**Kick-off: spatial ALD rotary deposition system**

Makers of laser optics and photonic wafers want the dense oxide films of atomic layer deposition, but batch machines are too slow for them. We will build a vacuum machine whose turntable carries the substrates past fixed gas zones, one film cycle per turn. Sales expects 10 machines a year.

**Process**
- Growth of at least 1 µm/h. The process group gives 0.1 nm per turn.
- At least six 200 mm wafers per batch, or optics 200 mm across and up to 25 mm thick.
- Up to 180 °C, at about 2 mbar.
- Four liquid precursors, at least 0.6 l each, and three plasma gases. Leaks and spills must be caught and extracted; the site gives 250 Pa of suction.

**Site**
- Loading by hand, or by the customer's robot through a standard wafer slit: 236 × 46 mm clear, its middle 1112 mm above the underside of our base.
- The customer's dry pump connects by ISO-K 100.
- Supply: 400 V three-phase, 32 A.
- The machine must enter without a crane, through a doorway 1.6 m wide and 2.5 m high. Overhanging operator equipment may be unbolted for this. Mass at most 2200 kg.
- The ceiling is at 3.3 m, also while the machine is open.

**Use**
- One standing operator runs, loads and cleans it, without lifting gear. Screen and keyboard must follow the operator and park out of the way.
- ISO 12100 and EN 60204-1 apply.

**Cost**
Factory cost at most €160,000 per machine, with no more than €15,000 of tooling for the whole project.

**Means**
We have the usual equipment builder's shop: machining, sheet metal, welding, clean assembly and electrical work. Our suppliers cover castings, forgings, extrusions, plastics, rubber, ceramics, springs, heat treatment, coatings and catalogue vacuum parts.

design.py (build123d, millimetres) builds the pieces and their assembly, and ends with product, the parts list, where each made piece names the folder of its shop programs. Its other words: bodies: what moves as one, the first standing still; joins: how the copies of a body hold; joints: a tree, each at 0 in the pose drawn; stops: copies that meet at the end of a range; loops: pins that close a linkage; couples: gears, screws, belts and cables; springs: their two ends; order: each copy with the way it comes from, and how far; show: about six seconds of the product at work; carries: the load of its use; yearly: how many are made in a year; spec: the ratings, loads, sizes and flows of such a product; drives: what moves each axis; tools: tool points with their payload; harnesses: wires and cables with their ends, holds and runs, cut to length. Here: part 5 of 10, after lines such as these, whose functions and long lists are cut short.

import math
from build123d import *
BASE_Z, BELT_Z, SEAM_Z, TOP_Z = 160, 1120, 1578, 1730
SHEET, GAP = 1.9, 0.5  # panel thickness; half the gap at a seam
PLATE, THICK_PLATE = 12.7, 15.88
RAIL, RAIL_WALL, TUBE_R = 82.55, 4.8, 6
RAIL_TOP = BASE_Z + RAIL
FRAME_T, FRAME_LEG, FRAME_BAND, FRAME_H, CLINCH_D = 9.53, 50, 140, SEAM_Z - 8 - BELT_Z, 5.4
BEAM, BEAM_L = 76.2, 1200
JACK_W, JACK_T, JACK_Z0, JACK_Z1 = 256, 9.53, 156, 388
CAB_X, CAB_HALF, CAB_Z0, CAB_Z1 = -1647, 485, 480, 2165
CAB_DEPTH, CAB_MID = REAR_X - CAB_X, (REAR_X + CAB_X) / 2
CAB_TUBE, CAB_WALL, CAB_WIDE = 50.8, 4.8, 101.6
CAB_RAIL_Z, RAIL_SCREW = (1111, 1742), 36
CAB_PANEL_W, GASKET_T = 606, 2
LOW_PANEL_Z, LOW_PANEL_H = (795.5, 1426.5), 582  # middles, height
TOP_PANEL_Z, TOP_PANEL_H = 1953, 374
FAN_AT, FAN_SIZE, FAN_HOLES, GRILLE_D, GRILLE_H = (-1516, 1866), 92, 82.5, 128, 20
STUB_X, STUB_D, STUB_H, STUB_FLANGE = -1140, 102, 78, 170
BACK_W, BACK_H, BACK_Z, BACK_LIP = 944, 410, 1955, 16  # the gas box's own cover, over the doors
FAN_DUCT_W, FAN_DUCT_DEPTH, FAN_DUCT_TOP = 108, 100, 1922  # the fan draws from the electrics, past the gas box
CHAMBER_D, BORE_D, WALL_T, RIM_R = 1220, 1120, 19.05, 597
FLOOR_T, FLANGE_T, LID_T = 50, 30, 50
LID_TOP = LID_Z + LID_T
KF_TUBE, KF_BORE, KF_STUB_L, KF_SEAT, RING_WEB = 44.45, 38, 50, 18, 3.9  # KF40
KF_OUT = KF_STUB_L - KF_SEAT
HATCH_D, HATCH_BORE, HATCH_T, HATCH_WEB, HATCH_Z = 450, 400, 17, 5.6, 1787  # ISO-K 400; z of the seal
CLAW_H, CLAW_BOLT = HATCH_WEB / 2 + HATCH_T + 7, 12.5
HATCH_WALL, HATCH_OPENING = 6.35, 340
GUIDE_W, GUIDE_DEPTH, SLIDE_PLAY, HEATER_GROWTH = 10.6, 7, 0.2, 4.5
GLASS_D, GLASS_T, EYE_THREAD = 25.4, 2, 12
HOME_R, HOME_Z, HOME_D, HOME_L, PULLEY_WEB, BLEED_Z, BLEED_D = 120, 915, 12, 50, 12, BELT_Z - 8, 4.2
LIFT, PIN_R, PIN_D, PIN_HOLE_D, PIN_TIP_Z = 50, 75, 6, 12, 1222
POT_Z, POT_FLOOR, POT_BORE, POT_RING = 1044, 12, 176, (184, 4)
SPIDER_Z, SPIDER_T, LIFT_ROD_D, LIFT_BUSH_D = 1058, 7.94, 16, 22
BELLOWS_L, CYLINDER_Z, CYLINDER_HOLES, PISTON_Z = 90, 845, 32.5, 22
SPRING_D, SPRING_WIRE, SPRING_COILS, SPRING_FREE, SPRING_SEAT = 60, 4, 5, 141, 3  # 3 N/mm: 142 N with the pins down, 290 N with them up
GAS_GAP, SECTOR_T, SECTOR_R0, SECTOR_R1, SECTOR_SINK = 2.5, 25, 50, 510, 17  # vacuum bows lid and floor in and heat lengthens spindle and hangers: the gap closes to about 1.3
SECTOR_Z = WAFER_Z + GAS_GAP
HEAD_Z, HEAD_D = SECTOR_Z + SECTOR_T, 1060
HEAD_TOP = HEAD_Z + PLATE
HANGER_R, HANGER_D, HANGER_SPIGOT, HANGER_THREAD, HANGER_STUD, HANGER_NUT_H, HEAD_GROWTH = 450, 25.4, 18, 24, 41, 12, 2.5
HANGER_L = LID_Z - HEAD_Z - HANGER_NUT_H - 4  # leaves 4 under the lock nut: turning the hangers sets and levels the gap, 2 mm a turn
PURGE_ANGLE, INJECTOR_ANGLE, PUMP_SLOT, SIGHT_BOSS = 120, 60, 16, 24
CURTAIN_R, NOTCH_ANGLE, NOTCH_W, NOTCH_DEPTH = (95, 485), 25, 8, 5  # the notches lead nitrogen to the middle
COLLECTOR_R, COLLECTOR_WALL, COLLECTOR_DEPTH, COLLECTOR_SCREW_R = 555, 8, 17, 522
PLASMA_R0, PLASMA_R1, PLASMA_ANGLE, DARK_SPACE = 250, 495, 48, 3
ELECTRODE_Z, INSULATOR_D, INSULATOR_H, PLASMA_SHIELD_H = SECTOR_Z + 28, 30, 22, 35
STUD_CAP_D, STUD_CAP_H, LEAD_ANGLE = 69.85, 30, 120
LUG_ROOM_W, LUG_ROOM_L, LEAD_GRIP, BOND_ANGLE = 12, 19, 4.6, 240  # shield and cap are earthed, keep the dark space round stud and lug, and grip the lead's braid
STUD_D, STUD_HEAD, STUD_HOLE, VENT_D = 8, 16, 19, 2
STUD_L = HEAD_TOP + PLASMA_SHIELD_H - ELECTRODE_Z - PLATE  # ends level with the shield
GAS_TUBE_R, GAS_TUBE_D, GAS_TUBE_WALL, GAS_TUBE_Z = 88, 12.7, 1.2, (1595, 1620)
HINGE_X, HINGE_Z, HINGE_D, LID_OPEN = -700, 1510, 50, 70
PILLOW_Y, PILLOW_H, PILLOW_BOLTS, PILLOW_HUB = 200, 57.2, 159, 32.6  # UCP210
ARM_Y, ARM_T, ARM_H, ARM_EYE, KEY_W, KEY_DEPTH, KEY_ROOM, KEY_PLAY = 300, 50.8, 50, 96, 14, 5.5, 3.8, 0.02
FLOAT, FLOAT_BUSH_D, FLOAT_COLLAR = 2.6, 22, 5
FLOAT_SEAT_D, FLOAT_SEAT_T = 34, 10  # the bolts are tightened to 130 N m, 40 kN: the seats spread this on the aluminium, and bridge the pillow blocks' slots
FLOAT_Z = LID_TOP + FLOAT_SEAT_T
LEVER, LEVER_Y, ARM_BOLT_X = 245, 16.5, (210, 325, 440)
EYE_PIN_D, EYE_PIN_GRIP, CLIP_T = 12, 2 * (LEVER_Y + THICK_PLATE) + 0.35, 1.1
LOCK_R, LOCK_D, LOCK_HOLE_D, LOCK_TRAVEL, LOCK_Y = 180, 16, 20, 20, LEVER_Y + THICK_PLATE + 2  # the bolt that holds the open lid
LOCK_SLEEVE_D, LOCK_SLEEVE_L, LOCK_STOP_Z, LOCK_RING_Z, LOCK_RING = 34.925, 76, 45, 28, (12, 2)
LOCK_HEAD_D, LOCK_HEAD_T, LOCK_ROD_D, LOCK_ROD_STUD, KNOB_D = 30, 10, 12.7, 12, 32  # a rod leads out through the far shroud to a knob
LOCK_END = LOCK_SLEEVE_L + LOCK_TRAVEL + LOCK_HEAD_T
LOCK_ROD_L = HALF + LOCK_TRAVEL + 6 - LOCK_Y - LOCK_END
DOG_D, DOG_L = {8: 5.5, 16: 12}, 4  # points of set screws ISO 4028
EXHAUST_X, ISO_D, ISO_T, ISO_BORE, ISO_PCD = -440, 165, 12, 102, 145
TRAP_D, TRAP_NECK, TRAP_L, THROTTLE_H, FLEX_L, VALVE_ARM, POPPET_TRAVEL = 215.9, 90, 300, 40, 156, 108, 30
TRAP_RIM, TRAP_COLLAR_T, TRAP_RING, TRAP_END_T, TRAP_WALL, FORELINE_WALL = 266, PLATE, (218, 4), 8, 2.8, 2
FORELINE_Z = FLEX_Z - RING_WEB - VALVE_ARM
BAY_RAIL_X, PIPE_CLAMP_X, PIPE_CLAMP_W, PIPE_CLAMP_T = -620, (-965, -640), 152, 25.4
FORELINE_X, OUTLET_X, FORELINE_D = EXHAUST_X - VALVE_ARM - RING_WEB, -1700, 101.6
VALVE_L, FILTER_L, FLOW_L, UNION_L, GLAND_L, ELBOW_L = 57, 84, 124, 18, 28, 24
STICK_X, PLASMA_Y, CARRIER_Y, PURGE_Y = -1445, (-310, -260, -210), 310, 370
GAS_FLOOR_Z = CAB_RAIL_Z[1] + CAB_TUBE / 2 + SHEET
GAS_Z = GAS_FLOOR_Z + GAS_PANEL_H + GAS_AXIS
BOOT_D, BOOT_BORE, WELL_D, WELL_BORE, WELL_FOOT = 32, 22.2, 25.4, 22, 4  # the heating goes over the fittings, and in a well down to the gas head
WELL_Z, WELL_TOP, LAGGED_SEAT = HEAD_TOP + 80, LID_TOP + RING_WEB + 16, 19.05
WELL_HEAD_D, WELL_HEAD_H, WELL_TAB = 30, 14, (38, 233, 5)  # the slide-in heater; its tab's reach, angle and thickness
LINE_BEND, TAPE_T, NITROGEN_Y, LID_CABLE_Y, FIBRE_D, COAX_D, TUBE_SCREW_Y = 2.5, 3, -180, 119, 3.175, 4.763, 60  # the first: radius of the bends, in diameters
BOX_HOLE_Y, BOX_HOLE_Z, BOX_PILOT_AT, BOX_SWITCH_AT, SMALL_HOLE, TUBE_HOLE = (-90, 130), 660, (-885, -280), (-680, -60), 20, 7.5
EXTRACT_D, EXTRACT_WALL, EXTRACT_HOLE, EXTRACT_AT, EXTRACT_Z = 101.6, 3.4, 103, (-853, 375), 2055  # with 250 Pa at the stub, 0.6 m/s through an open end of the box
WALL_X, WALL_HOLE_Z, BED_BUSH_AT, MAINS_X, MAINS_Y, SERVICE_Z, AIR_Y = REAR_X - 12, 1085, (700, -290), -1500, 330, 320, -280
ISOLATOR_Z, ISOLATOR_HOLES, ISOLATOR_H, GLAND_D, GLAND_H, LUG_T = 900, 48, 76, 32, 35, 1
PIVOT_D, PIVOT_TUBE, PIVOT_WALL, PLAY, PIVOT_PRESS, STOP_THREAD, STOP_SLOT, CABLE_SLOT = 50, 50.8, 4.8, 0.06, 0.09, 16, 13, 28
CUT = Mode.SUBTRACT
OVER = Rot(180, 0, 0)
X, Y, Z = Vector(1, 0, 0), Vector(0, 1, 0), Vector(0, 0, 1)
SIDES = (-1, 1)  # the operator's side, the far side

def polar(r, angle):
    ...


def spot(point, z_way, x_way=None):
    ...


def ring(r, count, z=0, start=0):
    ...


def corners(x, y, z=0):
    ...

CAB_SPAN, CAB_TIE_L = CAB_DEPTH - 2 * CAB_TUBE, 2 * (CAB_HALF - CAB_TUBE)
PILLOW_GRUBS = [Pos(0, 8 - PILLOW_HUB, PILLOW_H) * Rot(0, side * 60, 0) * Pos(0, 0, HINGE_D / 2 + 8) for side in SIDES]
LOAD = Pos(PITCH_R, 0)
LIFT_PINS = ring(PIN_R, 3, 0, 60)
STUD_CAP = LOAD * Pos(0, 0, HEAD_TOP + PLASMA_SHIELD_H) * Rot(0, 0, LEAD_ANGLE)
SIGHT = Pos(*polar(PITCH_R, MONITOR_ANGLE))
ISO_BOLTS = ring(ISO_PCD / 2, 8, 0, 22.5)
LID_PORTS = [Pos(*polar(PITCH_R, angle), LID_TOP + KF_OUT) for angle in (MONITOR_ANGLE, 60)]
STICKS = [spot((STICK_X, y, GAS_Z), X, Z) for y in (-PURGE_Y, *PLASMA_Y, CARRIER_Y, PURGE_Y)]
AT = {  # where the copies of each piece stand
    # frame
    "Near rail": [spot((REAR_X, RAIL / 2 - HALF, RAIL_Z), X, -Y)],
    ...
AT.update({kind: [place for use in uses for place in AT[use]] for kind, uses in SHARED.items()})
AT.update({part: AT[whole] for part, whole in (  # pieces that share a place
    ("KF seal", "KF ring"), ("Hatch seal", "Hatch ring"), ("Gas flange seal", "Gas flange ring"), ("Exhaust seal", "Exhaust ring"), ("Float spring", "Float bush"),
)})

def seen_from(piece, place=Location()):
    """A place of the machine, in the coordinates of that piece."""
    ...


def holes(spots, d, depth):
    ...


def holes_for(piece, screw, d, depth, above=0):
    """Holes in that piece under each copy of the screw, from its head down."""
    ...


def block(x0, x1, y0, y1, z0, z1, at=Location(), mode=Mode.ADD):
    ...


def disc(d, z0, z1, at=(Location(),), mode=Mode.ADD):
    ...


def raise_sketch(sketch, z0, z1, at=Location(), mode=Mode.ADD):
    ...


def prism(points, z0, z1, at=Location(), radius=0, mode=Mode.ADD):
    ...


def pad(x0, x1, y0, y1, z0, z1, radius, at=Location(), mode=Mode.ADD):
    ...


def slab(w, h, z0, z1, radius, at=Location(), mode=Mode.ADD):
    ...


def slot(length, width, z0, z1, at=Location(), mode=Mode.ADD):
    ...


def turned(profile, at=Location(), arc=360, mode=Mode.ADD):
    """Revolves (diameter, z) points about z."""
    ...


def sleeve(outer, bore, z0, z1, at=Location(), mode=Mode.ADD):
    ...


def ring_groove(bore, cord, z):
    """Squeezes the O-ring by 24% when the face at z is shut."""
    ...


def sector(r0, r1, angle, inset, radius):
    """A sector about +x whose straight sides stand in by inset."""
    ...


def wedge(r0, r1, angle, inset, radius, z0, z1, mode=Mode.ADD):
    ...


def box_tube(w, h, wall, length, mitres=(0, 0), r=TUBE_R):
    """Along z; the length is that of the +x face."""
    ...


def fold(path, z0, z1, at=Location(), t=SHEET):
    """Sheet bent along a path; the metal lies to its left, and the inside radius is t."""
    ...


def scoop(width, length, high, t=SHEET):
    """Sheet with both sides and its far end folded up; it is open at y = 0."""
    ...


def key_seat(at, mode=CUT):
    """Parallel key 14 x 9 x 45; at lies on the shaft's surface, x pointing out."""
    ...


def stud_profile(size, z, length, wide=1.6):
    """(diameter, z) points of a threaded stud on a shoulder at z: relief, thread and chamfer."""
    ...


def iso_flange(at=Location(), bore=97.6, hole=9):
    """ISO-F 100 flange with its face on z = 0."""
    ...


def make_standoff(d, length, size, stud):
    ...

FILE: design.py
def make_lift_bush():
    with BuildPart() as part:
        bore, seat, barb = LIFT_ROD_D + 0.2, LIFT_BUSH_D + 0.08, LIFT_BUSH_D + 0.4  # collar and barb keep it when it is hot
        turned([(bore, -2), (LIFT_BUSH_D - 0.6, -2), (barb, -0.5), (barb, 0), (seat, 0), (seat, POT_FLOOR), (28, POT_FLOOR), (28, POT_FLOOR + 1.5), (bore, POT_FLOOR + 1.5)])
    return part.part

def make_lift_bellows():
    with BuildPart() as part:
        sleeve(46, 26, 0, BELLOWS_L)
    return part.part


def make_lift_spring():
    with BuildPart() as part:
        sleeve(SPRING_D, SPRING_D - 2 * SPRING_WIRE, 0, BELLOWS_L + SPRING_SEAT)
    return part.part


def make_lift_rod():
    with BuildPart() as part:
        top, spigot = SPIDER_Z - POT_Z + BELLOWS_L, SPRING_D - 2 * SPRING_WIRE - 1
        turned([*stud_profile(8, -8, -12, 2)[::-1], (SPRING_D + 2, -8), (SPRING_D + 2, -SPRING_SEAT), (spigot, -SPRING_SEAT), (spigot, 0), (LIFT_ROD_D, 0), (LIFT_ROD_D, top), *stud_profile(10, top, SPIDER_T)])
    return part.part


def make_lift_spider():
    with BuildPart() as part:
        disc(40, 0, SPIDER_T)
        for pin in LIFT_PINS:
            slot(PIN_R + 16, 16, 0, SPIDER_T, pin * Pos(-PIN_R / 2, 0))
        disc(10, 0, SPIDER_T, mode=CUT)
        disc(4, 0, SPIDER_T, LIFT_PINS, CUT)
        holes_for("Lift spider", "Spider set screw", 4, 12, 6)
    return part.part


def make_lift_pin():
    with BuildPart() as part:
        disc(PIN_D, 0, PIN_TIP_Z - SPIDER_Z - SPIDER_T)
        fillet(part.edges().group_by(Axis.Z)[-1], 1.5)
        turned([(0, 0), *stud_profile(4, 0, 1 - SPIDER_T)])
    return part.part


def make_lift_post():
    return make_standoff(15.875, POT_Z - CYLINDER_Z, 6, 7)


def make_cylinder_plate():
    with BuildPart() as part:
        disc(145, 0, JACK_T)
        holes_for("Cylinder plate", "Cylinder screw", 6.6, JACK_T)
    return part.part


def make_reed_switch():
    with BuildPart() as part:
        block(-2.6, 2.6, -5.5, 20.5, -4.5, 0.5)  # it senses at y = 0
    return part.part


AIR_CYLINDER_E = 47  # body, both ways
AIR_CYLINDER_LEN = 94  # body length
AIR_CYLINDER_TG = 32.5  # fixing holes apart, both ways
AIR_CYLINDER_RT = 6  # thread in both ends of the fixing holes
AIR_CYLINDER_THRU = 5.1  # fixing hole between the threads, for a long screw one size smaller
AIR_CYLINDER_ROD = 12  # rod diameter
AIR_CYLINDER_AF = 10  # across the rod's flats
AIR_CYLINDER_WH = 7  # rod's shoulder before the body, rod in
AIR_CYLINDER_KD = 8  # rod's thread
AIR_CYLINDER_DEEP = 14  # depth of the rod's inside thread, 0 if outside
AIR_CYLINDER_STUD = 0  # length of the rod's outside thread, 0 if inside
AIR_CYLINDER_EE = 9.73  # air port's thread diameter: M5 or G1/8 (9.73)
AIR_CYLINDER_PL = 8.2  # ports from the body's ends
AIR_CYLINDER_SEAT = 9  # centring hole in the rear face, 2 deep


def make_air_cylinder_body():
    cap, half = 2 * AIR_CYLINDER_PL, AIR_CYLINDER_E / 2
    corners = [(x, y) for x in (-AIR_CYLINDER_TG / 2, AIR_CYLINDER_TG / 2) for y in (-AIR_CYLINDER_TG / 2, AIR_CYLINDER_TG / 2)]
    low, high = (Align.CENTER, Align.CENTER, Align.MIN), (Align.CENTER, Align.CENTER, Align.MAX)
    with BuildPart() as body:
        for z, side, height in ((0, AIR_CYLINDER_E, cap), (cap, AIR_CYLINDER_E - 0.6, AIR_CYLINDER_LEN - 2 * cap), (AIR_CYLINDER_LEN - cap, AIR_CYLINDER_E, cap)):  # cap, barrel, cap
            with BuildSketch(Plane.XY.offset(z)):
                RectangleRounded(side, side, 0.1 * AIR_CYLINDER_E)
            extrude(amount=height)
        with BuildSketch(Plane.XY.offset(cap)):  # T-grooves for sensors, on three sides of the barrel
            with Locations((half - 1, 0), (1 - half, 0)):
                Rectangle(3, 5.2)
            with Locations((half - 3.4, 0), (3.4 - half, 0)):
                Rectangle(2.2, 6.4)
            with Locations((0, half - 1)):
                Rectangle(5.2, 3)
            with Locations((0, half - 3.4)):
                Rectangle(6.4, 2.2)
        extrude(amount=AIR_CYLINDER_LEN - 2 * cap, mode=Mode.SUBTRACT)
        with Locations(*[(x, y, 0) for x, y in corners]):
            Cylinder(AIR_CYLINDER_THRU / 2, AIR_CYLINDER_LEN, align=low, mode=Mode.SUBTRACT)
            Cylinder(AIR_CYLINDER_RT / 2, 2 * AIR_CYLINDER_RT, align=low, mode=Mode.SUBTRACT)
        with Locations(*[(x, y, AIR_CYLINDER_LEN) for x, y in corners]):
            Cylinder(AIR_CYLINDER_RT / 2, 2 * AIR_CYLINDER_RT, align=high, mode=Mode.SUBTRACT)
        with Locations(*[Location((0, -half, z), (90, 0, 0)) for z in (AIR_CYLINDER_PL, AIR_CYLINDER_LEN - AIR_CYLINDER_PL)]):
            Cylinder(AIR_CYLINDER_EE / 2, 4.5 if AIR_CYLINDER_EE == 5 else 7.5, align=high, mode=Mode.SUBTRACT)  # air ports
        Cylinder(AIR_CYLINDER_SEAT / 2, 2, align=low, mode=Mode.SUBTRACT)
        with Locations((0, 0, AIR_CYLINDER_LEN)):
            Cylinder(AIR_CYLINDER_ROD / 2 + 0.1, AIR_CYLINDER_LEN - cap, align=high, mode=Mode.SUBTRACT)
            Cylinder(AIR_CYLINDER_ROD / 2 + 2, 1, align=high, mode=Mode.SUBTRACT)  # the rod seal's seat
    return body.part


def make_air_cylinder_rod():
    top = AIR_CYLINDER_LEN + AIR_CYLINDER_WH
    low, high = (Align.CENTER, Align.CENTER, Align.MIN), (Align.CENTER, Align.CENTER, Align.MAX)
    with BuildPart() as rod:
        with Locations((0, 0, top)):
            Cylinder(AIR_CYLINDER_ROD / 2, top - 2 * AIR_CYLINDER_PL - 0.5, align=high)
        chamfer(rod.faces().sort_by(Axis.Z)[-1].edges(), 0.5)
        with Locations((AIR_CYLINDER_AF / 2 + 5, 0, top), (-AIR_CYLINDER_AF / 2 - 5, 0, top)):
            Box(10, AIR_CYLINDER_ROD, AIR_CYLINDER_WH - 1, align=high, mode=Mode.SUBTRACT)  # flats for a spanner
        with Locations((0, 0, top)):
            if AIR_CYLINDER_STUD:
                Cylinder(AIR_CYLINDER_KD / 2, AIR_CYLINDER_STUD, align=low)
            else:
                Cylinder(AIR_CYLINDER_KD / 2, AIR_CYLINDER_DEEP, align=high, mode=Mode.SUBTRACT)
    return rod.part


# ---------------------------------------------------------------- lid and gas head

def make_lid():
    with BuildPart() as part:
        turned([(213, 0), (CHAMBER_D, 0), (CHAMBER_D, LID_T - 2), (CHAMBER_D - 4, LID_T), (213, LID_T)])  # ISO-F 200 in the middle
        disc(HATCH_OPENING, 0, LID_T, [LOAD], CUT)
        ports = [seen_from("Lid", port) for port in LID_PORTS]
        holes(ports, KF_TUBE + 0.05, KF_STUB_L)
        holes(ports, KF_BORE, KF_OUT + LID_T)
        holes_for("Lid", "Gas flange screw", 10, 46)
        holes_for("Lid", "Lid seat", 16, 38)
        holes_for("Lid", "Tube clamp screw", 6, 76)
        holes_for("Lid", "Earth screw", 6, 16)
        holes_for("Lid", "Bond screw", 5, 20)
        holes_for("Lid", "Cover ring screw", 10, 88)
        holes_for("Lid", "Hanger nut", HANGER_THREAD, 35)
        holes_for("Lid", "Lid dowel", 13.5, 0, 33)
        disc(EYE_THREAD, LID_T - 30, LID_T, ring(500, 3, 0, 60), CUT)  # for eye bolts
    return part.part


def make_hatch_neck():
    with BuildPart() as part:
        sleeve(HATCH_BORE + 2 * HATCH_WALL, HATCH_BORE, 0, HATCH_Z - HATCH_WEB / 2 - HATCH_T - LID_TOP)
    return part.part


def make_hatch_flange():
    with BuildPart() as part:
        sleeve(HATCH_D, HATCH_BORE, 0, HATCH_T)  # ISO-K 400
        sleeve(HATCH_D - 5, HATCH_D - 15, HATCH_T - 2, HATCH_T, mode=CUT)
    return part.part


def make_hatch_blank():
    with BuildPart() as part:
        turned([(0, 4.5), (HATCH_BORE, 4.5), (HATCH_BORE, 0), (HATCH_D, 0), (HATCH_D, HATCH_T), (0, HATCH_T)])  # ISO-K 400
        sleeve(HATCH_D - 5, HATCH_D - 15, HATCH_T - 2, HATCH_T, mode=CUT)
    return part.part


def make_hatch_claw():
    with BuildPart() as part:
        jaw = [(24.5, 1), (24.5, CLAW_H), (-6.5, CLAW_H), (-6.5, CLAW_H - 9), (-3.2, CLAW_H - 9), (-3.2, CLAW_H - 6.7), (0.8, CLAW_H - 6.7), (0.8, 1)]
        prism(jaw, -13, 13, Plane.XZ.location)
        disc(12.6, 0, CLAW_H, [Pos(CLAW_BOLT, 0)], CUT)
    return part.part


def make_gas_flange():
    with BuildPart() as part:
        turned([(0, 4.5), (213, 4.5), (213, 0), (285, 0), (285, 16), (0, 16)])  # ISO-F 200
        holes_for("Gas flange", "Gas flange screw", 11, 16)
        holes_for("Gas flange", "Well screw", 4, 13)
        disc(GAS_TUBE_D + 0.1, 0, 16, ring(GAS_TUBE_R, 4), CUT)
        disc(WELL_D + 0.1, 0, 16, [Pos(-GAS_TUBE_R, 0)], CUT)
    return part.part


def make_vapour_well():
    with BuildPart() as part:
        sleeve(WELL_D, GAS_TUBE_D + 0.1, 0, WELL_TOP - WELL_Z)
        disc(WELL_BORE, WELL_FOOT, WELL_TOP - WELL_Z, mode=CUT)  # open to the air at its top
    return part.part


def make_well_heater():
    with BuildPart() as part:
        reach, angle, thick = WELL_TAB
        tip, bore = WELL_Z + WELL_FOOT + 1 - WELL_TOP, GAS_TUBE_D + 0.3
        disc(WELL_BORE - 0.4, tip, 0)
        disc(WELL_HEAD_D, 0, WELL_HEAD_H)
        slot(reach + 12, 12, 0, thick, Rot(0, 0, angle) * Pos(reach / 2, 0))
        slot(WELL_HEAD_D + bore, bore, tip, WELL_HEAD_H, Rot(0, 0, 90) * Pos(WELL_HEAD_D / 2, 0), CUT)  # open on one side, it slides past the tube's bend
        holes_for("Well heater", "Well screw", 4.5, thick)
    return part.part


def make_hanger():
    with BuildPart() as part:
        neck = PLATE + SLIDE_PLAY  # the screw seats the washer on the spigot, and the head plate slides on it
        turned([(0, 0), (HANGER_SPIGOT, 0), (HANGER_SPIGOT, neck), (HANGER_D, neck), (HANGER_D, HANGER_L), *stud_profile(HANGER_THREAD, HANGER_L, HANGER_STUD)])
        disc(12, 0, 29, mode=CUT)
        for flat in ring(11, 2, HANGER_L / 2):  # for a spanner
            block(0, HANGER_D, -HANGER_D, HANGER_D, -8, 8, flat, CUT)
        disc(5, HANGER_L - 9, HANGER_L + HANGER_STUD, mode=CUT)  # vents the blind hole in the lid
        disc(VENT_D, 0, 13, [spot((0, 0, HANGER_L - 5), X)], CUT)
    return part.part


def make_head_plate():
    with BuildPart() as part:
        disc(HEAD_D, 0, PLATE)
        wedge(PLASMA_R0, PLASMA_R1, PLASMA_ANGLE, 0, 15, 0, PLATE, CUT)
        disc(GAS_TUBE_D + 0.2, 0, PLATE, ring(GAS_TUBE_R, 4), CUT)
        disc(14, 0, PLATE, [SIGHT], CUT)
        for hanger in AT["Hanger"]:  # the hot plate grows along the slots, and stays centred
            slot(HANGER_SPIGOT + 2 * HEAD_GROWTH, HANGER_SPIGOT + SLIDE_PLAY, 0, PLATE, seen_from("Head plate", hanger), CUT)
        holes_for("Head plate", "Sector screw", 6, 35)
        holes_for("Head plate", "Collector screw", 6.6, PLATE)
        holes_for("Head plate", "Shield screw", 6, PLASMA_SHIELD_H + PLATE)
    return part.part


def make_purge_sector():
    with BuildPart() as part:
        wedge(SECTOR_R0, SECTOR_R1, PURGE_ANGLE, 0, 3, 0, SECTOR_T)
        wedge(SECTOR_R0 + 22, SECTOR_R1 - 18, PURGE_ANGLE, 12, 12, 6, SECTOR_T, CUT)  # plenum
        disc(SIGHT_BOSS, SECTOR_Z, HEAD_Z, [seen_from("Purge sector", SIGHT)])  # closes the plenum round the monitor's beam
        disc(14, SECTOR_Z, HEAD_Z, [seen_from("Purge sector", SIGHT)], CUT)
        for angle in (-48, -16, 16, 48):  # nitrogen curtains
            slot(CURTAIN_R[1] - CURTAIN_R[0], 3, 0, 6, Rot(0, 0, angle) * Pos(sum(CURTAIN_R) / 2, 0), CUT)
        for side in SIDES:
            slot(60, NOTCH_W, SECTOR_T - NOTCH_DEPTH, SECTOR_T, Rot(0, 0, side * NOTCH_ANGLE) * Pos(SECTOR_R0 + 11, 0), CUT)
        holes_for("Purge sector", "Sector screw", 6.6, SECTOR_T)
        holes_for("Purge sector", "Sector screw", 11, 0, SECTOR_SINK)
    return part.part


def make_injector():
    with BuildPart() as part:
        wedge(SECTOR_R0, SECTOR_R1, INJECTOR_ANGLE, PUMP_SLOT, 3, 0, SECTOR_T)  # leaves a pumping slot on each side
        wedge(SECTOR_R0 + 26, SECTOR_R1 - 18, INJECTOR_ANGLE, PUMP_SLOT + 8, 10, 6, SECTOR_T, CUT)  # plenum
        disc(2, 0, 6, [Pos(*polar(r, angle)) for angle in (-12, 0, 12) for r in range(275, 490, 15)], CUT)
        holes_for("Injector", "Sector screw", 6.6, SECTOR_T)
        holes_for("Injector", "Sector screw", 11, 0, SECTOR_SINK)
    return part.part


def collector_hollow():
    return sector(SECTOR_R1 - 15, COLLECTOR_R - COLLECTOR_WALL, INJECTOR_ANGLE, 0, 11)


def make_collector():
    with BuildPart() as part:
        wedge(SECTOR_R1 + 0.2, COLLECTOR_R, INJECTOR_ANGLE, -COLLECTOR_WALL, 3, 0, SECTOR_T)  # gathers both pumping slots and the injector's rim over the flue
        raise_sketch(collector_hollow(), 0, COLLECTOR_DEPTH, mode=CUT)
        holes_for("Collector", "Collector screw", 6, PLATE + SECTOR_T)
    return part.part


def make_centre_baffle():
    with BuildPart() as part:
        sleeve(2 * SECTOR_R0 - 0.4, 7, 0, SECTOR_T)  # nitrogen from both purge sectors leaves over the hub
        for side in SIDES:
            slot(3 * SECTOR_R0, NOTCH_W, SECTOR_T - NOTCH_DEPTH, SECTOR_T, Rot(0, 0, 90 + side * NOTCH_ANGLE), CUT)
        holes_for("Centre baffle", "Sector screw", 6.6, SECTOR_T)
        holes_for("Centre baffle", "Sector screw", 11, 0, SECTOR_SINK)
    return part.part


def make_plasma_shield():
    with BuildPart() as part:
        wedge(PLASMA_R0 - 18, PLASMA_R1 + 18, PLASMA_ANGLE, -12, 20, 0, PLASMA_SHIELD_H)
        wedge(PLASMA_R0, PLASMA_R1, PLASMA_ANGLE, 0, 15, 0, ELECTRODE_Z + PLATE + DARK_SPACE - HEAD_TOP, CUT)  # too near the electrode's back for a glow
        holes_for("Plasma shield", "Insulator", INSULATOR_D + 4, 0, INSULATOR_H)
        holes_for("Plasma shield", "Stud cap screw", 6, STUD_CAP_H + 19)
        holes_for("Plasma shield", "Bond screw", 5, 20)
        holes_for("Plasma shield", "Shield screw", 6.6, PLASMA_SHIELD_H)
        holes_for("Plasma shield", "Insulator", 5.5, 0, 40)
        disc(STUD_HOLE, 0, PLASMA_SHIELD_H, [LOAD], CUT)  # for the electrode's stud
        lug_room(-DARK_SPACE, 0, seen_from("Plasma shield", STUD_CAP))
    return part.part


def make_electrode():
    with BuildPart() as part:
        wedge(PLASMA_R0 + DARK_SPACE, PLASMA_R1 - DARK_SPACE, PLASMA_ANGLE, DARK_SPACE, 15 - DARK_SPACE, 0, PLATE)
        holes_for("Electrode", "Insulator screw", 5.5, PLATE)
        holes_for("Electrode", "Insulator screw", 10, 0, 5)
        disc(5, 0, PLATE, [LOAD], CUT)  # for the stud
    return part.part


def make_electrode_stud():
    with BuildPart() as part:
        turned([*stud_profile(5, 0, -10)[::-1], (STUD_D, 0), (STUD_D, STUD_L - STUD_HEAD), (12.7, STUD_L - STUD_HEAD), (12.7, STUD_L), (0, STUD_L)])
        disc(5, STUD_L - 18, STUD_L, mode=CUT)
    return part.part


def make_stud_bush():
    with BuildPart() as part:
        bore, outside, collar = STUD_D + 0.4, STUD_HOLE - 0.5, -STUD_HEAD - 0.5  # stands on the electrode, under the stud's head
        turned([(bore, -STUD_L), (outside - 1, -STUD_L), (outside, 0.5 - STUD_L), (outside, -DARK_SPACE), (13.5, -DARK_SPACE), (13.5, collar), (bore, collar)])
    return part.part


def lug_room(z0, z1, at=Location()):
    slot(LUG_ROOM_L + LUG_ROOM_W / 2, LUG_ROOM_W, z0, z1, at * Pos((LUG_ROOM_L - LUG_ROOM_W / 2) / 2, 0), CUT)


def make_stud_cap():
    with BuildPart() as part:
        turned([(0, 0), (STUD_CAP_D, 0), (STUD_CAP_D, STUD_CAP_H - 1), (STUD_CAP_D - 2, STUD_CAP_H), (0, STUD_CAP_H)])
        disc(STUD_HOLE, 0, DARK_SPACE, mode=CUT)  # over the stud's rim
        disc(8.5 + 2 * DARK_SPACE, 0, LUG_T + 5 + DARK_SPACE, mode=CUT)  # over the screw's head
        lug_room(0, LEAD_GRIP + DARK_SPACE)
        block(0, STUD_CAP_D, -COAX_D / 2, COAX_D / 2, 0, LEAD_GRIP, mode=CUT)
        holes_for("Stud cap", "Stud cap screw", 6.6, STUD_CAP_H)
    return part.part


def make_insulator():
    with BuildPart() as part:
        turned([(0, 9), (5, 9), (5, 0), (INSULATOR_D, 0), (INSULATOR_D, INSULATOR_H), (5, INSULATOR_H), (5, INSULATOR_H - 7), (0, INSULATOR_H - 7)])
    return part.part


# ---------------------------------------------------------------- lid lift

PILLOW_BLOCK_L = 206  # length of the foot
PILLOW_BLOCK_A = 60  # width of the foot
PILLOW_BLOCK_HOLE = 20  # bolt slot width
PILLOW_BLOCK_SLOT = 25  # bolt slot length
PILLOW_BLOCK_G = 21  # foot thickness at the bolts
PILLOW_BLOCK_TOP = 114  # height in all
PILLOW_BLOCK_BODY = 38  # width of the housing round the bearing
PILLOW_BLOCK_SEAT = 90  # ball seat of the insert
PILLOW_BLOCK_SHORT = 19  # inner ring from the middle to its short end
PILLOW_BLOCK_BO = 24  # insert's outer ring width
PILLOW_BLOCK_RIM = 62.5  # inner ring's outside


def make_pillow_block_housing():
    hub = PILLOW_BLOCK_TOP - PILLOW_H
    with BuildPart() as housing:
        with BuildSketch():
            RectangleRounded(PILLOW_BLOCK_L, PILLOW_BLOCK_A, 0.3 * PILLOW_BLOCK_A)
        extrude(amount=PILLOW_BLOCK_G)
        fillet(housing.edges().group_by(Axis.Z)[-1], 2)
        with BuildSketch(Plane.XZ):
            with Locations((0, PILLOW_H)):
                Circle(hub)
            Polygon((-1.12 * hub, 0.5 * PILLOW_BLOCK_G), (1.12 * hub, 0.5 * PILLOW_BLOCK_G), (hub, PILLOW_H), (-hub, PILLOW_H), align=None)
        extrude(amount=PILLOW_BLOCK_BODY / 2, both=True)
        split(bisect_by=Plane.XY)  # nothing hangs below the foot
        with Locations(Pos(0, 0, PILLOW_H) * Rot(0, 40, 0)):  # the grease nipple
            Cylinder(3.5, hub + 3, align=(Align.CENTER, Align.CENTER, Align.MIN))
            Cylinder(2.2, hub + 7, align=(Align.CENTER, Align.CENTER, Align.MIN))
        with Locations((0, 0, PILLOW_H)):
            Sphere(PILLOW_BLOCK_SEAT / 2 - 0.2, mode=Mode.SUBTRACT)  # the insert swivels in this seat
        with Locations((0, PILLOW_BLOCK_BODY / 2, PILLOW_H)):
            Box(PILLOW_BLOCK_BO + 0.6, PILLOW_BLOCK_BODY, PILLOW_BLOCK_SEAT + 0.4, mode=Mode.SUBTRACT)  # the insert goes in here, turned on edge
        Box(1.7 * hub, PILLOW_BLOCK_A - 14, 0.6 * PILLOW_BLOCK_G, mode=Mode.SUBTRACT)  # hollow below
        with BuildSketch():
            with Locations((-PILLOW_BOLTS / 2, 0), (PILLOW_BOLTS / 2, 0)):
                SlotOverall(PILLOW_BLOCK_SLOT, PILLOW_BLOCK_HOLE)
        extrude(amount=PILLOW_BLOCK_G, mode=Mode.SUBTRACT)
        add(make_pillow_block_outer_ring())
    return housing.part


def make_pillow_block_outer_ring():
    with BuildPart() as ring:
        Sphere(PILLOW_BLOCK_SEAT / 2)
        Cylinder(PILLOW_BLOCK_SEAT, PILLOW_BLOCK_BO, mode=Mode.INTERSECT)
        Cylinder(PILLOW_BLOCK_RIM / 2 + 0.05, PILLOW_BLOCK_BO, mode=Mode.SUBTRACT)
        with Locations((0, 0, -PILLOW_BLOCK_BO / 2), (0, 0, PILLOW_BLOCK_BO / 2)):
            Cylinder(0.2 * PILLOW_BLOCK_RIM + 0.3 * PILLOW_BLOCK_SEAT, 2.4, mode=Mode.SUBTRACT)  # the seals lie a little deep
    return Location((0, 0, PILLOW_H), (90, 0, 0)) * ring.part


def make_pillow_block_inner_ring():
    with BuildPart() as part:
        sleeve(PILLOW_BLOCK_RIM, HINGE_D, -PILLOW_BLOCK_SHORT, PILLOW_HUB, spot((0, 0, PILLOW_H), -Y, X))
        chamfer(part.edges().filter_by(GeomType.CIRCLE), 0.6)
        holes(PILLOW_GRUBS, 10, 10)
    return part.part


def make_hinge_shaft():
    with BuildPart() as part:
        Cylinder(HINGE_D / 2 - 0.01, 2 * ARM_Y + ARM_T + 10, rotation=(0, 0, -90))  # h7
        chamfer(part.edges().filter_by(GeomType.CIRCLE), 2)
        for key in AT["Hinge key"]:
            key_seat(seen_from("Hinge shaft", key))
    return part.part


def make_hinge_spacer():
    with BuildPart() as part:
        sleeve(60, HINGE_D + 0.2, 0, ARM_Y - ARM_T / 2 - PILLOW_Y - PILLOW_HUB)
    return part.part


def tapered_link(root_d, tip_d, length, thickness, at=Location()):
    """Two eyes along x and the tangents between them."""
    lean = 90 - math.degrees(math.asin((root_d - tip_d) / 2 / length))
    (x0, y0), (x1, y1) = polar(root_d / 2, lean), polar(tip_d / 2, lean)
    disc(root_d, 0, thickness, [at])
    prism([(x0, -y0), (length + x1, -y1), (length + x1, y1), (x0, y0)], 0, thickness, at)
    disc(tip_d, 0, thickness, [at * Pos(length, 0)])


def make_lever():
    with BuildPart() as part:
        tapered_link(ARM_EYE, 40, LEVER, THICK_PLATE, Rot(0, 0, 180))
        disc(HINGE_D + 0.3, 0, THICK_PLATE, mode=CUT)
        disc(EYE_PIN_D, 0, THICK_PLATE, [Pos(-LEVER, 0)], CUT)
        disc(LOCK_HOLE_D, 0, THICK_PLATE, [Pos(-LOCK_R, 0)], CUT)
    return part.part


def make_lid_arm():
    with BuildPart() as part:
        seat, eye, tip = FLOAT_Z + FLOAT - HINGE_Z, ARM_EYE / 2, ARM_BOLT_X[-1] + 36
        with BuildSketch() as side:
            Polygon((0, -eye), (50, -eye), (135, seat), (tip, seat), (tip, seat + ARM_H), (130, seat + ARM_H), (20, eye), (0, eye), align=None)
            fillet(side.vertices().filter_by_position(Axis.X, 1, tip), 12)
            Circle(eye)
            Circle(HINGE_D / 2, mode=CUT)
            Rectangle(HINGE_D + 2 * KEY_ROOM, KEY_W, mode=CUT)  # two keyways
        extrude(amount=ARM_T / 2, both=True)
        holes_for("Lid arm", "Float bush", FLOAT_BUSH_D, 0, FLOAT + ARM_H)
        holes_for("Lid arm", "Arm set screw", 10, 13, 22)
    return part.part


def make_float_bush():
    with BuildPart() as part:
        under, body = FLOAT + ARM_H, FLOAT_BUSH_D - 0.1
        turned([(16.5, 0), (body - 1, 0), (body, 0.5), (body, under), (34, under), (34, under + FLOAT_COLLAR), (16.5, under + FLOAT_COLLAR)])
    return part.part


def make_float_seat():
    with BuildPart() as part:
        sleeve(FLOAT_SEAT_D, 16.5, 0, FLOAT_SEAT_T)
    return part.part


def make_float_spring():
    with BuildPart() as part:
        turned([(22.4, 0), (23.4, 0), (45, FLOAT - 1.25), (45, FLOAT), (44, FLOAT), (22.4, 1.25)])  # 2.85 high when free; its rim bears on the arm
    return part.part


def make_lock_stand():
    with BuildPart() as part:
        x, y, _ = seen_from("Lock stand", Pos(HINGE_X, 0, BELT_Z + BEAM)).position
        foot = BEAM / 2 - TUBE_R
        prism([(x - foot, y), (x + foot, y), (x + foot, y + 30), (24, 32), (-32, 32), (-32, -24)], 0, PLATE)
        disc(LOCK_SLEEVE_D + 0.3, 0, PLATE, mode=CUT)
    return part.part


def make_lock_sleeve():
    with BuildPart() as part:
        sleeve(LOCK_SLEEVE_D, LOCK_D, 0, LOCK_SLEEVE_L)
        chamfer(part.edges().filter_by(GeomType.CIRCLE), 1)
        holes_for("Lock sleeve", "Lock stop", 8, 18)
    return part.part


def make_lock_bolt():
    with BuildPart() as part:
        shank, head, neck = LOCK_D - PLAY, LOCK_SLEEVE_L + LOCK_TRAVEL, LOCK_STOP_Z - DOG_D[8] / 2
        turned([(0, 0), (shank - 3, 0), (shank, 3), (shank, head), (LOCK_HEAD_D, head), (LOCK_HEAD_D, LOCK_END - 1), (LOCK_HEAD_D - 2, LOCK_END), (0, LOCK_END)])
        disc(8, LOCK_END - 18, LOCK_END, mode=CUT)
        sleeve(LOCK_D, 12, neck, neck + DOG_D[8] + LOCK_TRAVEL + 1, mode=CUT)
        sleeve(LOCK_D, LOCK_D - 1.75 * LOCK_RING[1], LOCK_RING_Z - 1.25, LOCK_RING_Z + 1.25, mode=CUT)
    return part.part


def make_lock_rod():
    with BuildPart() as part:
        turned([*stud_profile(8, 0, -LOCK_ROD_STUD)[::-1], (LOCK_ROD_D, 0), (LOCK_ROD_D, LOCK_ROD_L), *stud_profile(8, LOCK_ROD_L, LOCK_ROD_STUD)])
    return part.part


def make_lock_knob():
    with BuildPart() as part:
        with Locations((0, 0, 13)):
            Sphere(KNOB_D / 2)
        split(bisect_by=Plane.XY)
        disc(8, 0, 15, mode=CUT)
    return part.part


LINEAR_ACTUATOR_RET = 500  # pin to pin, drawn in; with the stroke added when out
LINEAR_ACTUATOR_PIN = 12.2  # pin holes
LINEAR_ACTUATOR_LUG = 32  # rear eye's width and thickness
LINEAR_ACTUATOR_SLOT = 0  # slot across both eyes for a flat tab, 0 in solid eyes that go inside a fork
LINEAR_ACTUATOR_ROD = 30  # rod diameter, also the front eye's thickness
LINEAR_ACTUATOR_TUBE = 50  # tube diameter
LINEAR_ACTUATOR_MOTOR = 60  # motor diameter
LINEAR_ACTUATOR_OFF = 60  # tube's axis to motor's axis
LINEAR_ACTUATOR_CAN = 115  # motor length above the gearbox
LINEAR_ACTUATOR_GEAR = 55  # gearbox height


def make_linear_actuator_housing():
    low = LINEAR_ACTUATOR_LUG / 2 + 4  # gearbox's underside
    top = LINEAR_ACTUATOR_RET - LINEAR_ACTUATOR_ROD / 2 - LINEAR_ACTUATOR_PIN / 2 - 4
    with BuildPart() as housing:
        with BuildSketch(Plane.XY.offset(low)):
            with Locations((-LINEAR_ACTUATOR_OFF / 2, 0)):
                SlotCenterToCenter(LINEAR_ACTUATOR_OFF, LINEAR_ACTUATOR_MOTOR + 6)
        extrude(amount=LINEAR_ACTUATOR_GEAR)
        fillet(housing.edges().group_by(Axis.Z)[0] + housing.edges().group_by(Axis.Z)[-1], 2.5)
        with BuildSketch(Plane.XY.offset(low + LINEAR_ACTUATOR_GEAR * 0.6)):
            with Locations((-LINEAR_ACTUATOR_OFF / 2, 0)):
                SlotCenterToCenter(LINEAR_ACTUATOR_OFF, LINEAR_ACTUATOR_MOTOR + 7)
                SlotCenterToCenter(LINEAR_ACTUATOR_OFF, LINEAR_ACTUATOR_MOTOR + 5, mode=Mode.SUBTRACT)
        extrude(amount=0.6, mode=Mode.SUBTRACT)  # gearbox joint
        with Locations((0, 0, low / 2 + 1)):
            Box(LINEAR_ACTUATOR_LUG, LINEAR_ACTUATOR_LUG, low + 2)
        with Locations(Location((0, 0, 0), (90, 0, 0))):
            Cylinder(LINEAR_ACTUATOR_LUG / 2, LINEAR_ACTUATOR_LUG)
            Cylinder(LINEAR_ACTUATOR_PIN / 2, 2 * LINEAR_ACTUATOR_LUG, mode=Mode.SUBTRACT)
        if LINEAR_ACTUATOR_SLOT:
            with Locations((0, 0, -2)):
                Box(2 * LINEAR_ACTUATOR_LUG, LINEAR_ACTUATOR_SLOT, LINEAR_ACTUATOR_LUG, mode=Mode.SUBTRACT)
        with Locations((-LINEAR_ACTUATOR_OFF * 0.9, 0, low - 5)):
            Cylinder(5, 12)  # cable gland
            Cylinder(2.5, 30)
        with Locations((0, 0, (low + LINEAR_ACTUATOR_GEAR + top) / 2)):
            Cylinder(LINEAR_ACTUATOR_TUBE / 2, top - low - LINEAR_ACTUATOR_GEAR)
        with Locations((0, 0, top - 7)):
            Cylinder(LINEAR_ACTUATOR_TUBE / 2 + 1.5, 14)  # end cap with the wiper
        with Locations((0, 0, low + LINEAR_ACTUATOR_GEAR - 2)):
            Cylinder(LINEAR_ACTUATOR_ROD / 2 + 0.15, LINEAR_ACTUATOR_RET, align=(Align.CENTER, Align.CENTER, Align.MIN), mode=Mode.SUBTRACT)
        add(make_linear_actuator_motor())
    return housing.part


def make_linear_actuator_motor():
    with BuildPart() as motor:
        with Locations((-LINEAR_ACTUATOR_OFF, 0, LINEAR_ACTUATOR_LUG / 2 + 4 + LINEAR_ACTUATOR_GEAR)):
            Cylinder(LINEAR_ACTUATOR_MOTOR / 2 - 2, LINEAR_ACTUATOR_CAN, align=(Align.CENTER, Align.CENTER, Align.MIN))
            fillet(motor.edges().group_by(Axis.Z)[-1], 3)
    return motor.part


def make_linear_actuator_rod():
    with BuildPart() as rod:
        with Locations((0, 0, LINEAR_ACTUATOR_RET + LINEAR_ACTUATOR_ROD / 2)):
            Cylinder(LINEAR_ACTUATOR_ROD / 2, LINEAR_ACTUATOR_RET + LINEAR_ACTUATOR_ROD / 2 - LINEAR_ACTUATOR_LUG / 2 - 4 - LINEAR_ACTUATOR_GEAR, align=(Align.CENTER, Align.CENTER, Align.MAX))
        chamfer(rod.edges().group_by(Axis.Z)[-1], 2)
        with Locations(Location((0, 0, LINEAR_ACTUATOR_RET), (90, 0, 0))):
            Cylinder(LINEAR_ACTUATOR_PIN / 2, 2 * LINEAR_ACTUATOR_ROD, mode=Mode.SUBTRACT)
        if LINEAR_ACTUATOR_SLOT:
            with Locations((0, 0, LINEAR_ACTUATOR_RET + 2)):
                Box(2 * LINEAR_ACTUATOR_ROD, LINEAR_ACTUATOR_SLOT, LINEAR_ACTUATOR_ROD, mode=Mode.SUBTRACT)
    return rod.part


def make_actuator_pin():
    with BuildPart() as part:
        shank, tip = EYE_PIN_D - PLAY, -EYE_PIN_GRIP - 6
        turned([(0, tip), (shank - 2, tip), (shank, tip + 1), (shank, 0), (18, 0), (18, 4), (0, 4)])
        sleeve(EYE_PIN_D, 9, -EYE_PIN_GRIP - CLIP_T - 0.05, -EYE_PIN_GRIP, mode=CUT)  # DIN 6799 9
    return part.part


def make_actuator_clip():
    with BuildPart() as part:
        sleeve(18.8, 9, 0, CLIP_T)
        block(0, 10, -3.8, 3.8, 0, CLIP_T, mode=CUT)
    return part.part


# ---------------------------------------------------------------- exhaust

def make_trap_end():
    with BuildPart() as part:
        sleeve(TRAP_RIM, FORELINE_D - 2 * FORELINE_WALL, 0, TRAP_END_T)
        disc(150.4, TRAP_END_T - 2, TRAP_END_T, mode=CUT)  # seat of the mesh
        holes_for("Trap end", "Trap screw", 6.6, TRAP_END_T)
    return part.part


def make_trap_neck():
    with BuildPart() as part:
        sleeve(FORELINE_D, FORELINE_D - 2 * FORELINE_WALL, 0, TRAP_NECK - TRAP_END_T - ISO_T)
    return part.part


def make_trap_collar():
    with BuildPart() as part:
        sleeve(TRAP_RIM, TRAP_D - 2 * TRAP_WALL, 0, TRAP_COLLAR_T)
        ring_groove(*TRAP_RING, TRAP_COLLAR_T)
        holes_for("Trap collar", "Trap screw", 6, 25)
    return part.part


def make_trap_shell():
    with BuildPart() as part:
        sleeve(TRAP_D, TRAP_D - 2 * TRAP_WALL, 0, TRAP_L - 2 * TRAP_COLLAR_T)
    return part.part


def make_trap_mesh():
    with BuildPart() as part:
        turned([(98, -2), (150, -2), (150, 248), (0, 248), (0, 225), (98, 225)])
    return part.part


def make_throttle_body():
    with BuildPart() as part:
        Cylinder(ISO_D / 2, THROTTLE_H)
        block(-18, 18, 75, 115, -18, 18)
        block(-45, 45, 115, 215, -40, 40)  # stepper and controller
        Cylinder(ISO_BORE / 2, THROTTLE_H, mode=CUT)
        disc(10.1, -62, 150, [spot((0, 0, 0), Y)], CUT)
        disc(8, -THROTTLE_H / 2, THROTTLE_H / 2, ISO_BOLTS, CUT)
    return part.part


def make_throttle_disc():
    with BuildPart() as part:
        Cylinder(ISO_BORE / 2 - 0.5, 3)
        disc(10, -62, 150, [spot((0, 0, 0), Y)])
    return part.part


def make_exhaust_bellows():
    with BuildPart() as part:
        iso_flange()
        iso_flange(Pos(0, 0, FLEX_L) * OVER)
        folds = [(d, 42 + 9 * k + z) for k in range(8) for d, z in ((102, 0), (120, 2), (120, 5), (102, 7))]
        turned([(97.6, ISO_T), (102, ISO_T), *folds, (102, FLEX_L - ISO_T), (97.6, FLEX_L - ISO_T)])
    return part.part


def make_valve_body():
    with BuildPart() as part:
        along = spot((0, 0, 0), X, Y)
        turned([(0, ISO_T - VALVE_ARM), (108, ISO_T - VALVE_ARM), (108, -72), (132, -72), (132, 72), (110, 72), (110, 170), (0, 170)], along)
        disc(108, 0, VALVE_ARM - ISO_T)
        turned([(0, -VALVE_ARM), (97.6, -VALVE_ARM), (97.6, -62), (122, -62), (122, 62), (16.1, 62), (16.1, 99), (90.1, 99), (90.1, 115 + POPPET_TRAVEL), (0, 115 + POPPET_TRAVEL)], along, mode=CUT)
        disc(97.6, 0, VALVE_ARM, mode=CUT)
        iso_flange(Pos(0, 0, VALVE_ARM) * OVER, hole=8)
        iso_flange(along * Pos(0, 0, -VALVE_ARM), hole=8)
    return part.part


def make_valve_poppet():
    with BuildPart() as part:
        turned([(0, -62), (112, -62), (112, -52), (16, -52), (16, 100), (90, 100), (90, 115), (0, 115)])
    return part.part


def make_foreline_flange():
    with BuildPart() as part:
        iso_flange()
    return part.part


def make_foreline():
    with BuildPart() as part:
        sleeve(FORELINE_D, FORELINE_D - 2 * FORELINE_WALL, 0, FORELINE_X - OUTLET_X - 2 * ISO_T)
    return part.part


def make_outlet_flange():
    with BuildPart() as part:
        turned([(ISO_BORE, 0), (130, 0), (130, ISO_T), (97.6, ISO_T), (97.6, 4.5), (ISO_BORE, 4.5)])  # ISO-K 100
        sleeve(125, 115, ISO_T - 2, ISO_T, mode=CUT)
    return part.part


def make_pipe_clamp():
    with BuildPart() as part:
        block(-PIPE_CLAMP_T / 2, PIPE_CLAMP_T / 2, -PIPE_CLAMP_W / 2, PIPE_CLAMP_W / 2, 1, FORELINE_Z - RAIL_TOP)
        disc(FORELINE_D, -PIPE_CLAMP_T, PIPE_CLAMP_T, [Plane.YZ.location], CUT)
        holes_for("Pipe clamp", "Pipe clamp screw", 9, 90)
        disc(15, RAIL_TOP + 90 - FORELINE_Z, FORELINE_Z - RAIL_TOP, ring(PIPE_CLAMP_W / 2 - 12, 2, 0, 90), CUT)
    return part.part


# ---------------------------------------------------------------- cabinet

def make_cabinet_post():
    with BuildPart() as part:
        box_tube(CAB_TUBE, CAB_TUBE, CAB_WALL, CAB_Z1 - CAB_Z0)
        holes_for("Cabinet front post", "Cabinet screw", 5, 60)
        holes_for("Cabinet front post", "Hood screw", 4, 10)
        holes_for("Cabinet front post", "Plate screw", 5, 12)
        holes_for("Cabinet rear post", "Back screw", 5, 12)
    return part.part


def make_cabinet_rail(name, high):
    with BuildPart() as part:
        box_tube(CAB_TUBE, high, CAB_WALL, CAB_SPAN)
        holes_for(name, "Cabinet screw", 5, 12)
    return part.part

def make_cabinet_sill():
    with BuildPart() as part:
        add(make_cabinet_rail("Cabinet sill", CAB_TUBE))
        holes_for("Cabinet sill", "Cabinet bolt", 13.5, CAB_WALL)
        holes_for("Cabinet sill", "Cabinet bolt", 22, 0, CAB_TUBE)  # the head passes the upper wall
    return part.part


def make_cabinet_wide_rail():
    return make_cabinet_rail("Cabinet upper rail", CAB_WIDE)


def make_cabinet_top_rail():
    return make_cabinet_rail("Cabinet top rail", CAB_TUBE)


def make_cabinet_tie():
    with BuildPart() as part:
        box_tube(CAB_TUBE, CAB_TUBE, CAB_WALL, CAB_TIE_L)
    return part.part


def make_cabinet_roof():
    with BuildPart() as part:
        slab(CAB_DEPTH, 2 * CAB_HALF, 0, SHEET, TUBE_R)
        holes_for("Cabinet roof", "Duct stub", STUB_D - 6, SHEET)
        holes_for("Cabinet roof", "Duct nut", CLINCH_D, SHEET)
        holes_for("Cabinet roof", "Plenum screw", 4.5, SHEET)
        holes_for("Cabinet roof", "Eye bolt", 10, 15)
        disc(TUBE_HOLE, 0, SHEET, [seen_from("Cabinet roof", Pos(STICK_X - ELBOW_L, stick.position.Y, CAB_Z1)) for stick in STICKS], CUT)  # the building's gas lines
    return part.part


def make_gas_box_floor():
    with BuildPart() as part:
        block(-CAB_DEPTH / 2 + 8, CAB_DEPTH / 2 - 14, -CAB_TIE_L / 2, CAB_TIE_L / 2, 0, SHEET)
        holes_for("Gas box floor", "Large grommet", 40, 0, SHEET)
        pad(4 - FAN_DUCT_W / 2, FAN_DUCT_W / 2 - 4, 0, FAN_DUCT_DEPTH - 4, 0, SHEET, 4, Pos(FAN_AT[0] - CAB_MID, -CAB_HALF), CUT)
        holes_for("Gas box floor", "Gas panel screw", 6.6, 12)
        holes_for("Gas box floor", "Draught switch", HOME_D + 0.5, 0, SHEET)
    return part.part


def make_gas_box_wall():
    with BuildPart() as part:
        block(-CAB_TIE_L / 2, CAB_TIE_L / 2, 0, CAB_Z1 - CAB_RAIL_Z[1] - 1.5 * CAB_TUBE, 0, SHEET)
        disc(TUBE_HOLE, 0, SHEET, [seen_from("Gas box wall", spot((WALL_X, y, GAS_Z), X)) for y in (-PURGE_Y, CARRIER_Y, PURGE_Y)], CUT)  # gas lines leave for the hood
        holes_for("Gas box wall", "Gas bulkhead", 14.5, SHEET)
        disc(EXTRACT_HOLE, 0, SHEET, [seen_from("Gas box wall", spot((WALL_X, EXTRACT_AT[1], EXTRACT_Z), X))], CUT)
    return part.part


def make_lifting_plate():
    with BuildPart() as part:
        prism([(-18, -18), (95, -18), (95, 12), (12, 95), (-18, 95)], 0, JACK_T, radius=TUBE_R)
        disc(8, 0, JACK_T, mode=CUT)
    return part.part


def make_eye_bolt():
    with BuildPart() as part:
        turned([(0, -13), (8, -13), (8, 0), (20, 0), (20, 3), (14, 7), (0, 7)])
        with Locations(spot((0, 0, 18.5), Y, Z)):
            Torus(14, 4)
    return part.part


def make_duct_stub():
    with BuildPart() as part:
        beads = [(d, z + rise) for z in (32, 54) for d, rise in ((STUB_D, 0), (STUB_D + 4, 2), (STUB_D + 4, 5), (STUB_D, 7))]
        turned([(STUB_D - 6, 0), (STUB_FLANGE, 0), (STUB_FLANGE, 10), (STUB_D, 10), *beads, (STUB_D, STUB_H), (STUB_D - 6, STUB_H)])
        holes_for("Duct stub", "Duct screw", 4.5, 10)
    return part.part


def make_gasket(name, high):
    with BuildPart() as part:
        slab(CAB_PANEL_W + 8, high + 8, 0, GASKET_T, 6)
        slab(CAB_PANEL_W - 44, high - 44, 0, GASKET_T, 6, mode=CUT)
        holes_for(name, "Cabinet screw", 5.5, 5)
    return part.part


def make_low_gasket():
    return make_gasket("Low gasket", LOW_PANEL_H)


def make_top_gasket():
    with BuildPart() as part:
        add(make_gasket("Top gasket", TOP_PANEL_H))
        x, half, top, band = FAN_AT[0] - CAB_MID, (FAN_DUCT_W - SHEET) / 2, FAN_DUCT_TOP - SHEET / 2 - TOP_PANEL_Z, 6  # a loop seals the fan duct's rim
        sides = [[(x - half - out, 20 - TOP_PANEL_H / 2), (x - half - out, top + out), (x + half + out, top + out), (x + half + out, 20 - TOP_PANEL_H / 2)] for out in (-band, band)]
        prism(sides[0] + sides[1][::-1], 0, GASKET_T)
    return part.part


def make_cabinet_panel():
    with BuildPart() as part:
        slab(CAB_PANEL_W, LOW_PANEL_H, 0, SHEET, 3)
        holes_for("Cabinet panel", "Cabinet screw", 5.5, SHEET)
    return part.part


def make_isolator_panel():
    with BuildPart() as part:
        add(make_cabinet_panel())
        holes_for("Isolator panel", "Isolator knob", 14, SHEET)
        holes_for("Isolator panel", "Isolator screw", 4.5, 10)
    return part.part


def make_gas_box_panel():
    with BuildPart() as part:
        slab(CAB_PANEL_W, TOP_PANEL_H, 0, SHEET, 3)
        holes_for("Gas box panel", "Cabinet screw", 5.5, SHEET)
    return part.part


def make_gas_box_back():
    with BuildPart() as part:
        fold([(-BACK_H / 2, BACK_LIP), (-BACK_H / 2, 0), (BACK_H / 2, 0), (BACK_H / 2, BACK_LIP)], -BACK_W / 2, BACK_W / 2, Plane.YZ.location)
        holes_for("Gas box back", "Back screw", 5.5, SHEET)
    return part.part


def make_back_gasket():
    with BuildPart() as part:
        slab(BACK_W, BACK_H, 0, GASKET_T, 6)
        slab(BACK_W - 56, BACK_H - 44, 0, GASKET_T, 6, mode=CUT)
        holes_for("Back gasket", "Back screw", 5.5, 5)
    return part.part


def make_fan_panel():
    with BuildPart() as part:
        add(make_gas_box_panel())
        holes_for("Fan panel", "Fan grille", FAN_SIZE - 3, SHEET)
        holes_for("Fan panel", "Fan screw", 4.5, 8)
    return part.part


def make_fan_duct():
    with BuildPart() as part:
        rim = FAN_DUCT_DEPTH + 0.2 * GASKET_T  # bites into the panel's gasket
        scoop(FAN_DUCT_W, FAN_DUCT_TOP - GAS_FLOOR_Z, rim)
        block(-FAN_DUCT_W, FAN_DUCT_W, 0, CAB_RAIL_Z[1] + CAB_WIDE / 2 - GAS_FLOOR_Z, FAN_DUCT_DEPTH - CAB_TUBE, rim, mode=CUT)  # welded tight to the rail
    return part.part


def make_fan_frame():
    with BuildPart() as part:
        slab(FAN_SIZE, FAN_SIZE, -25, 0, 5)
        disc(FAN_SIZE - 3, -25, 0, mode=CUT)
        disc(34, -25, -22)
        disc(8, -22, -6)
        for strut in ring(0, 2, 0, 45):
            block(-46, 46, -2, 2, -25, -22, strut)
        disc(4, -25, 0, corners(FAN_HOLES, FAN_HOLES), CUT)
    return part.part
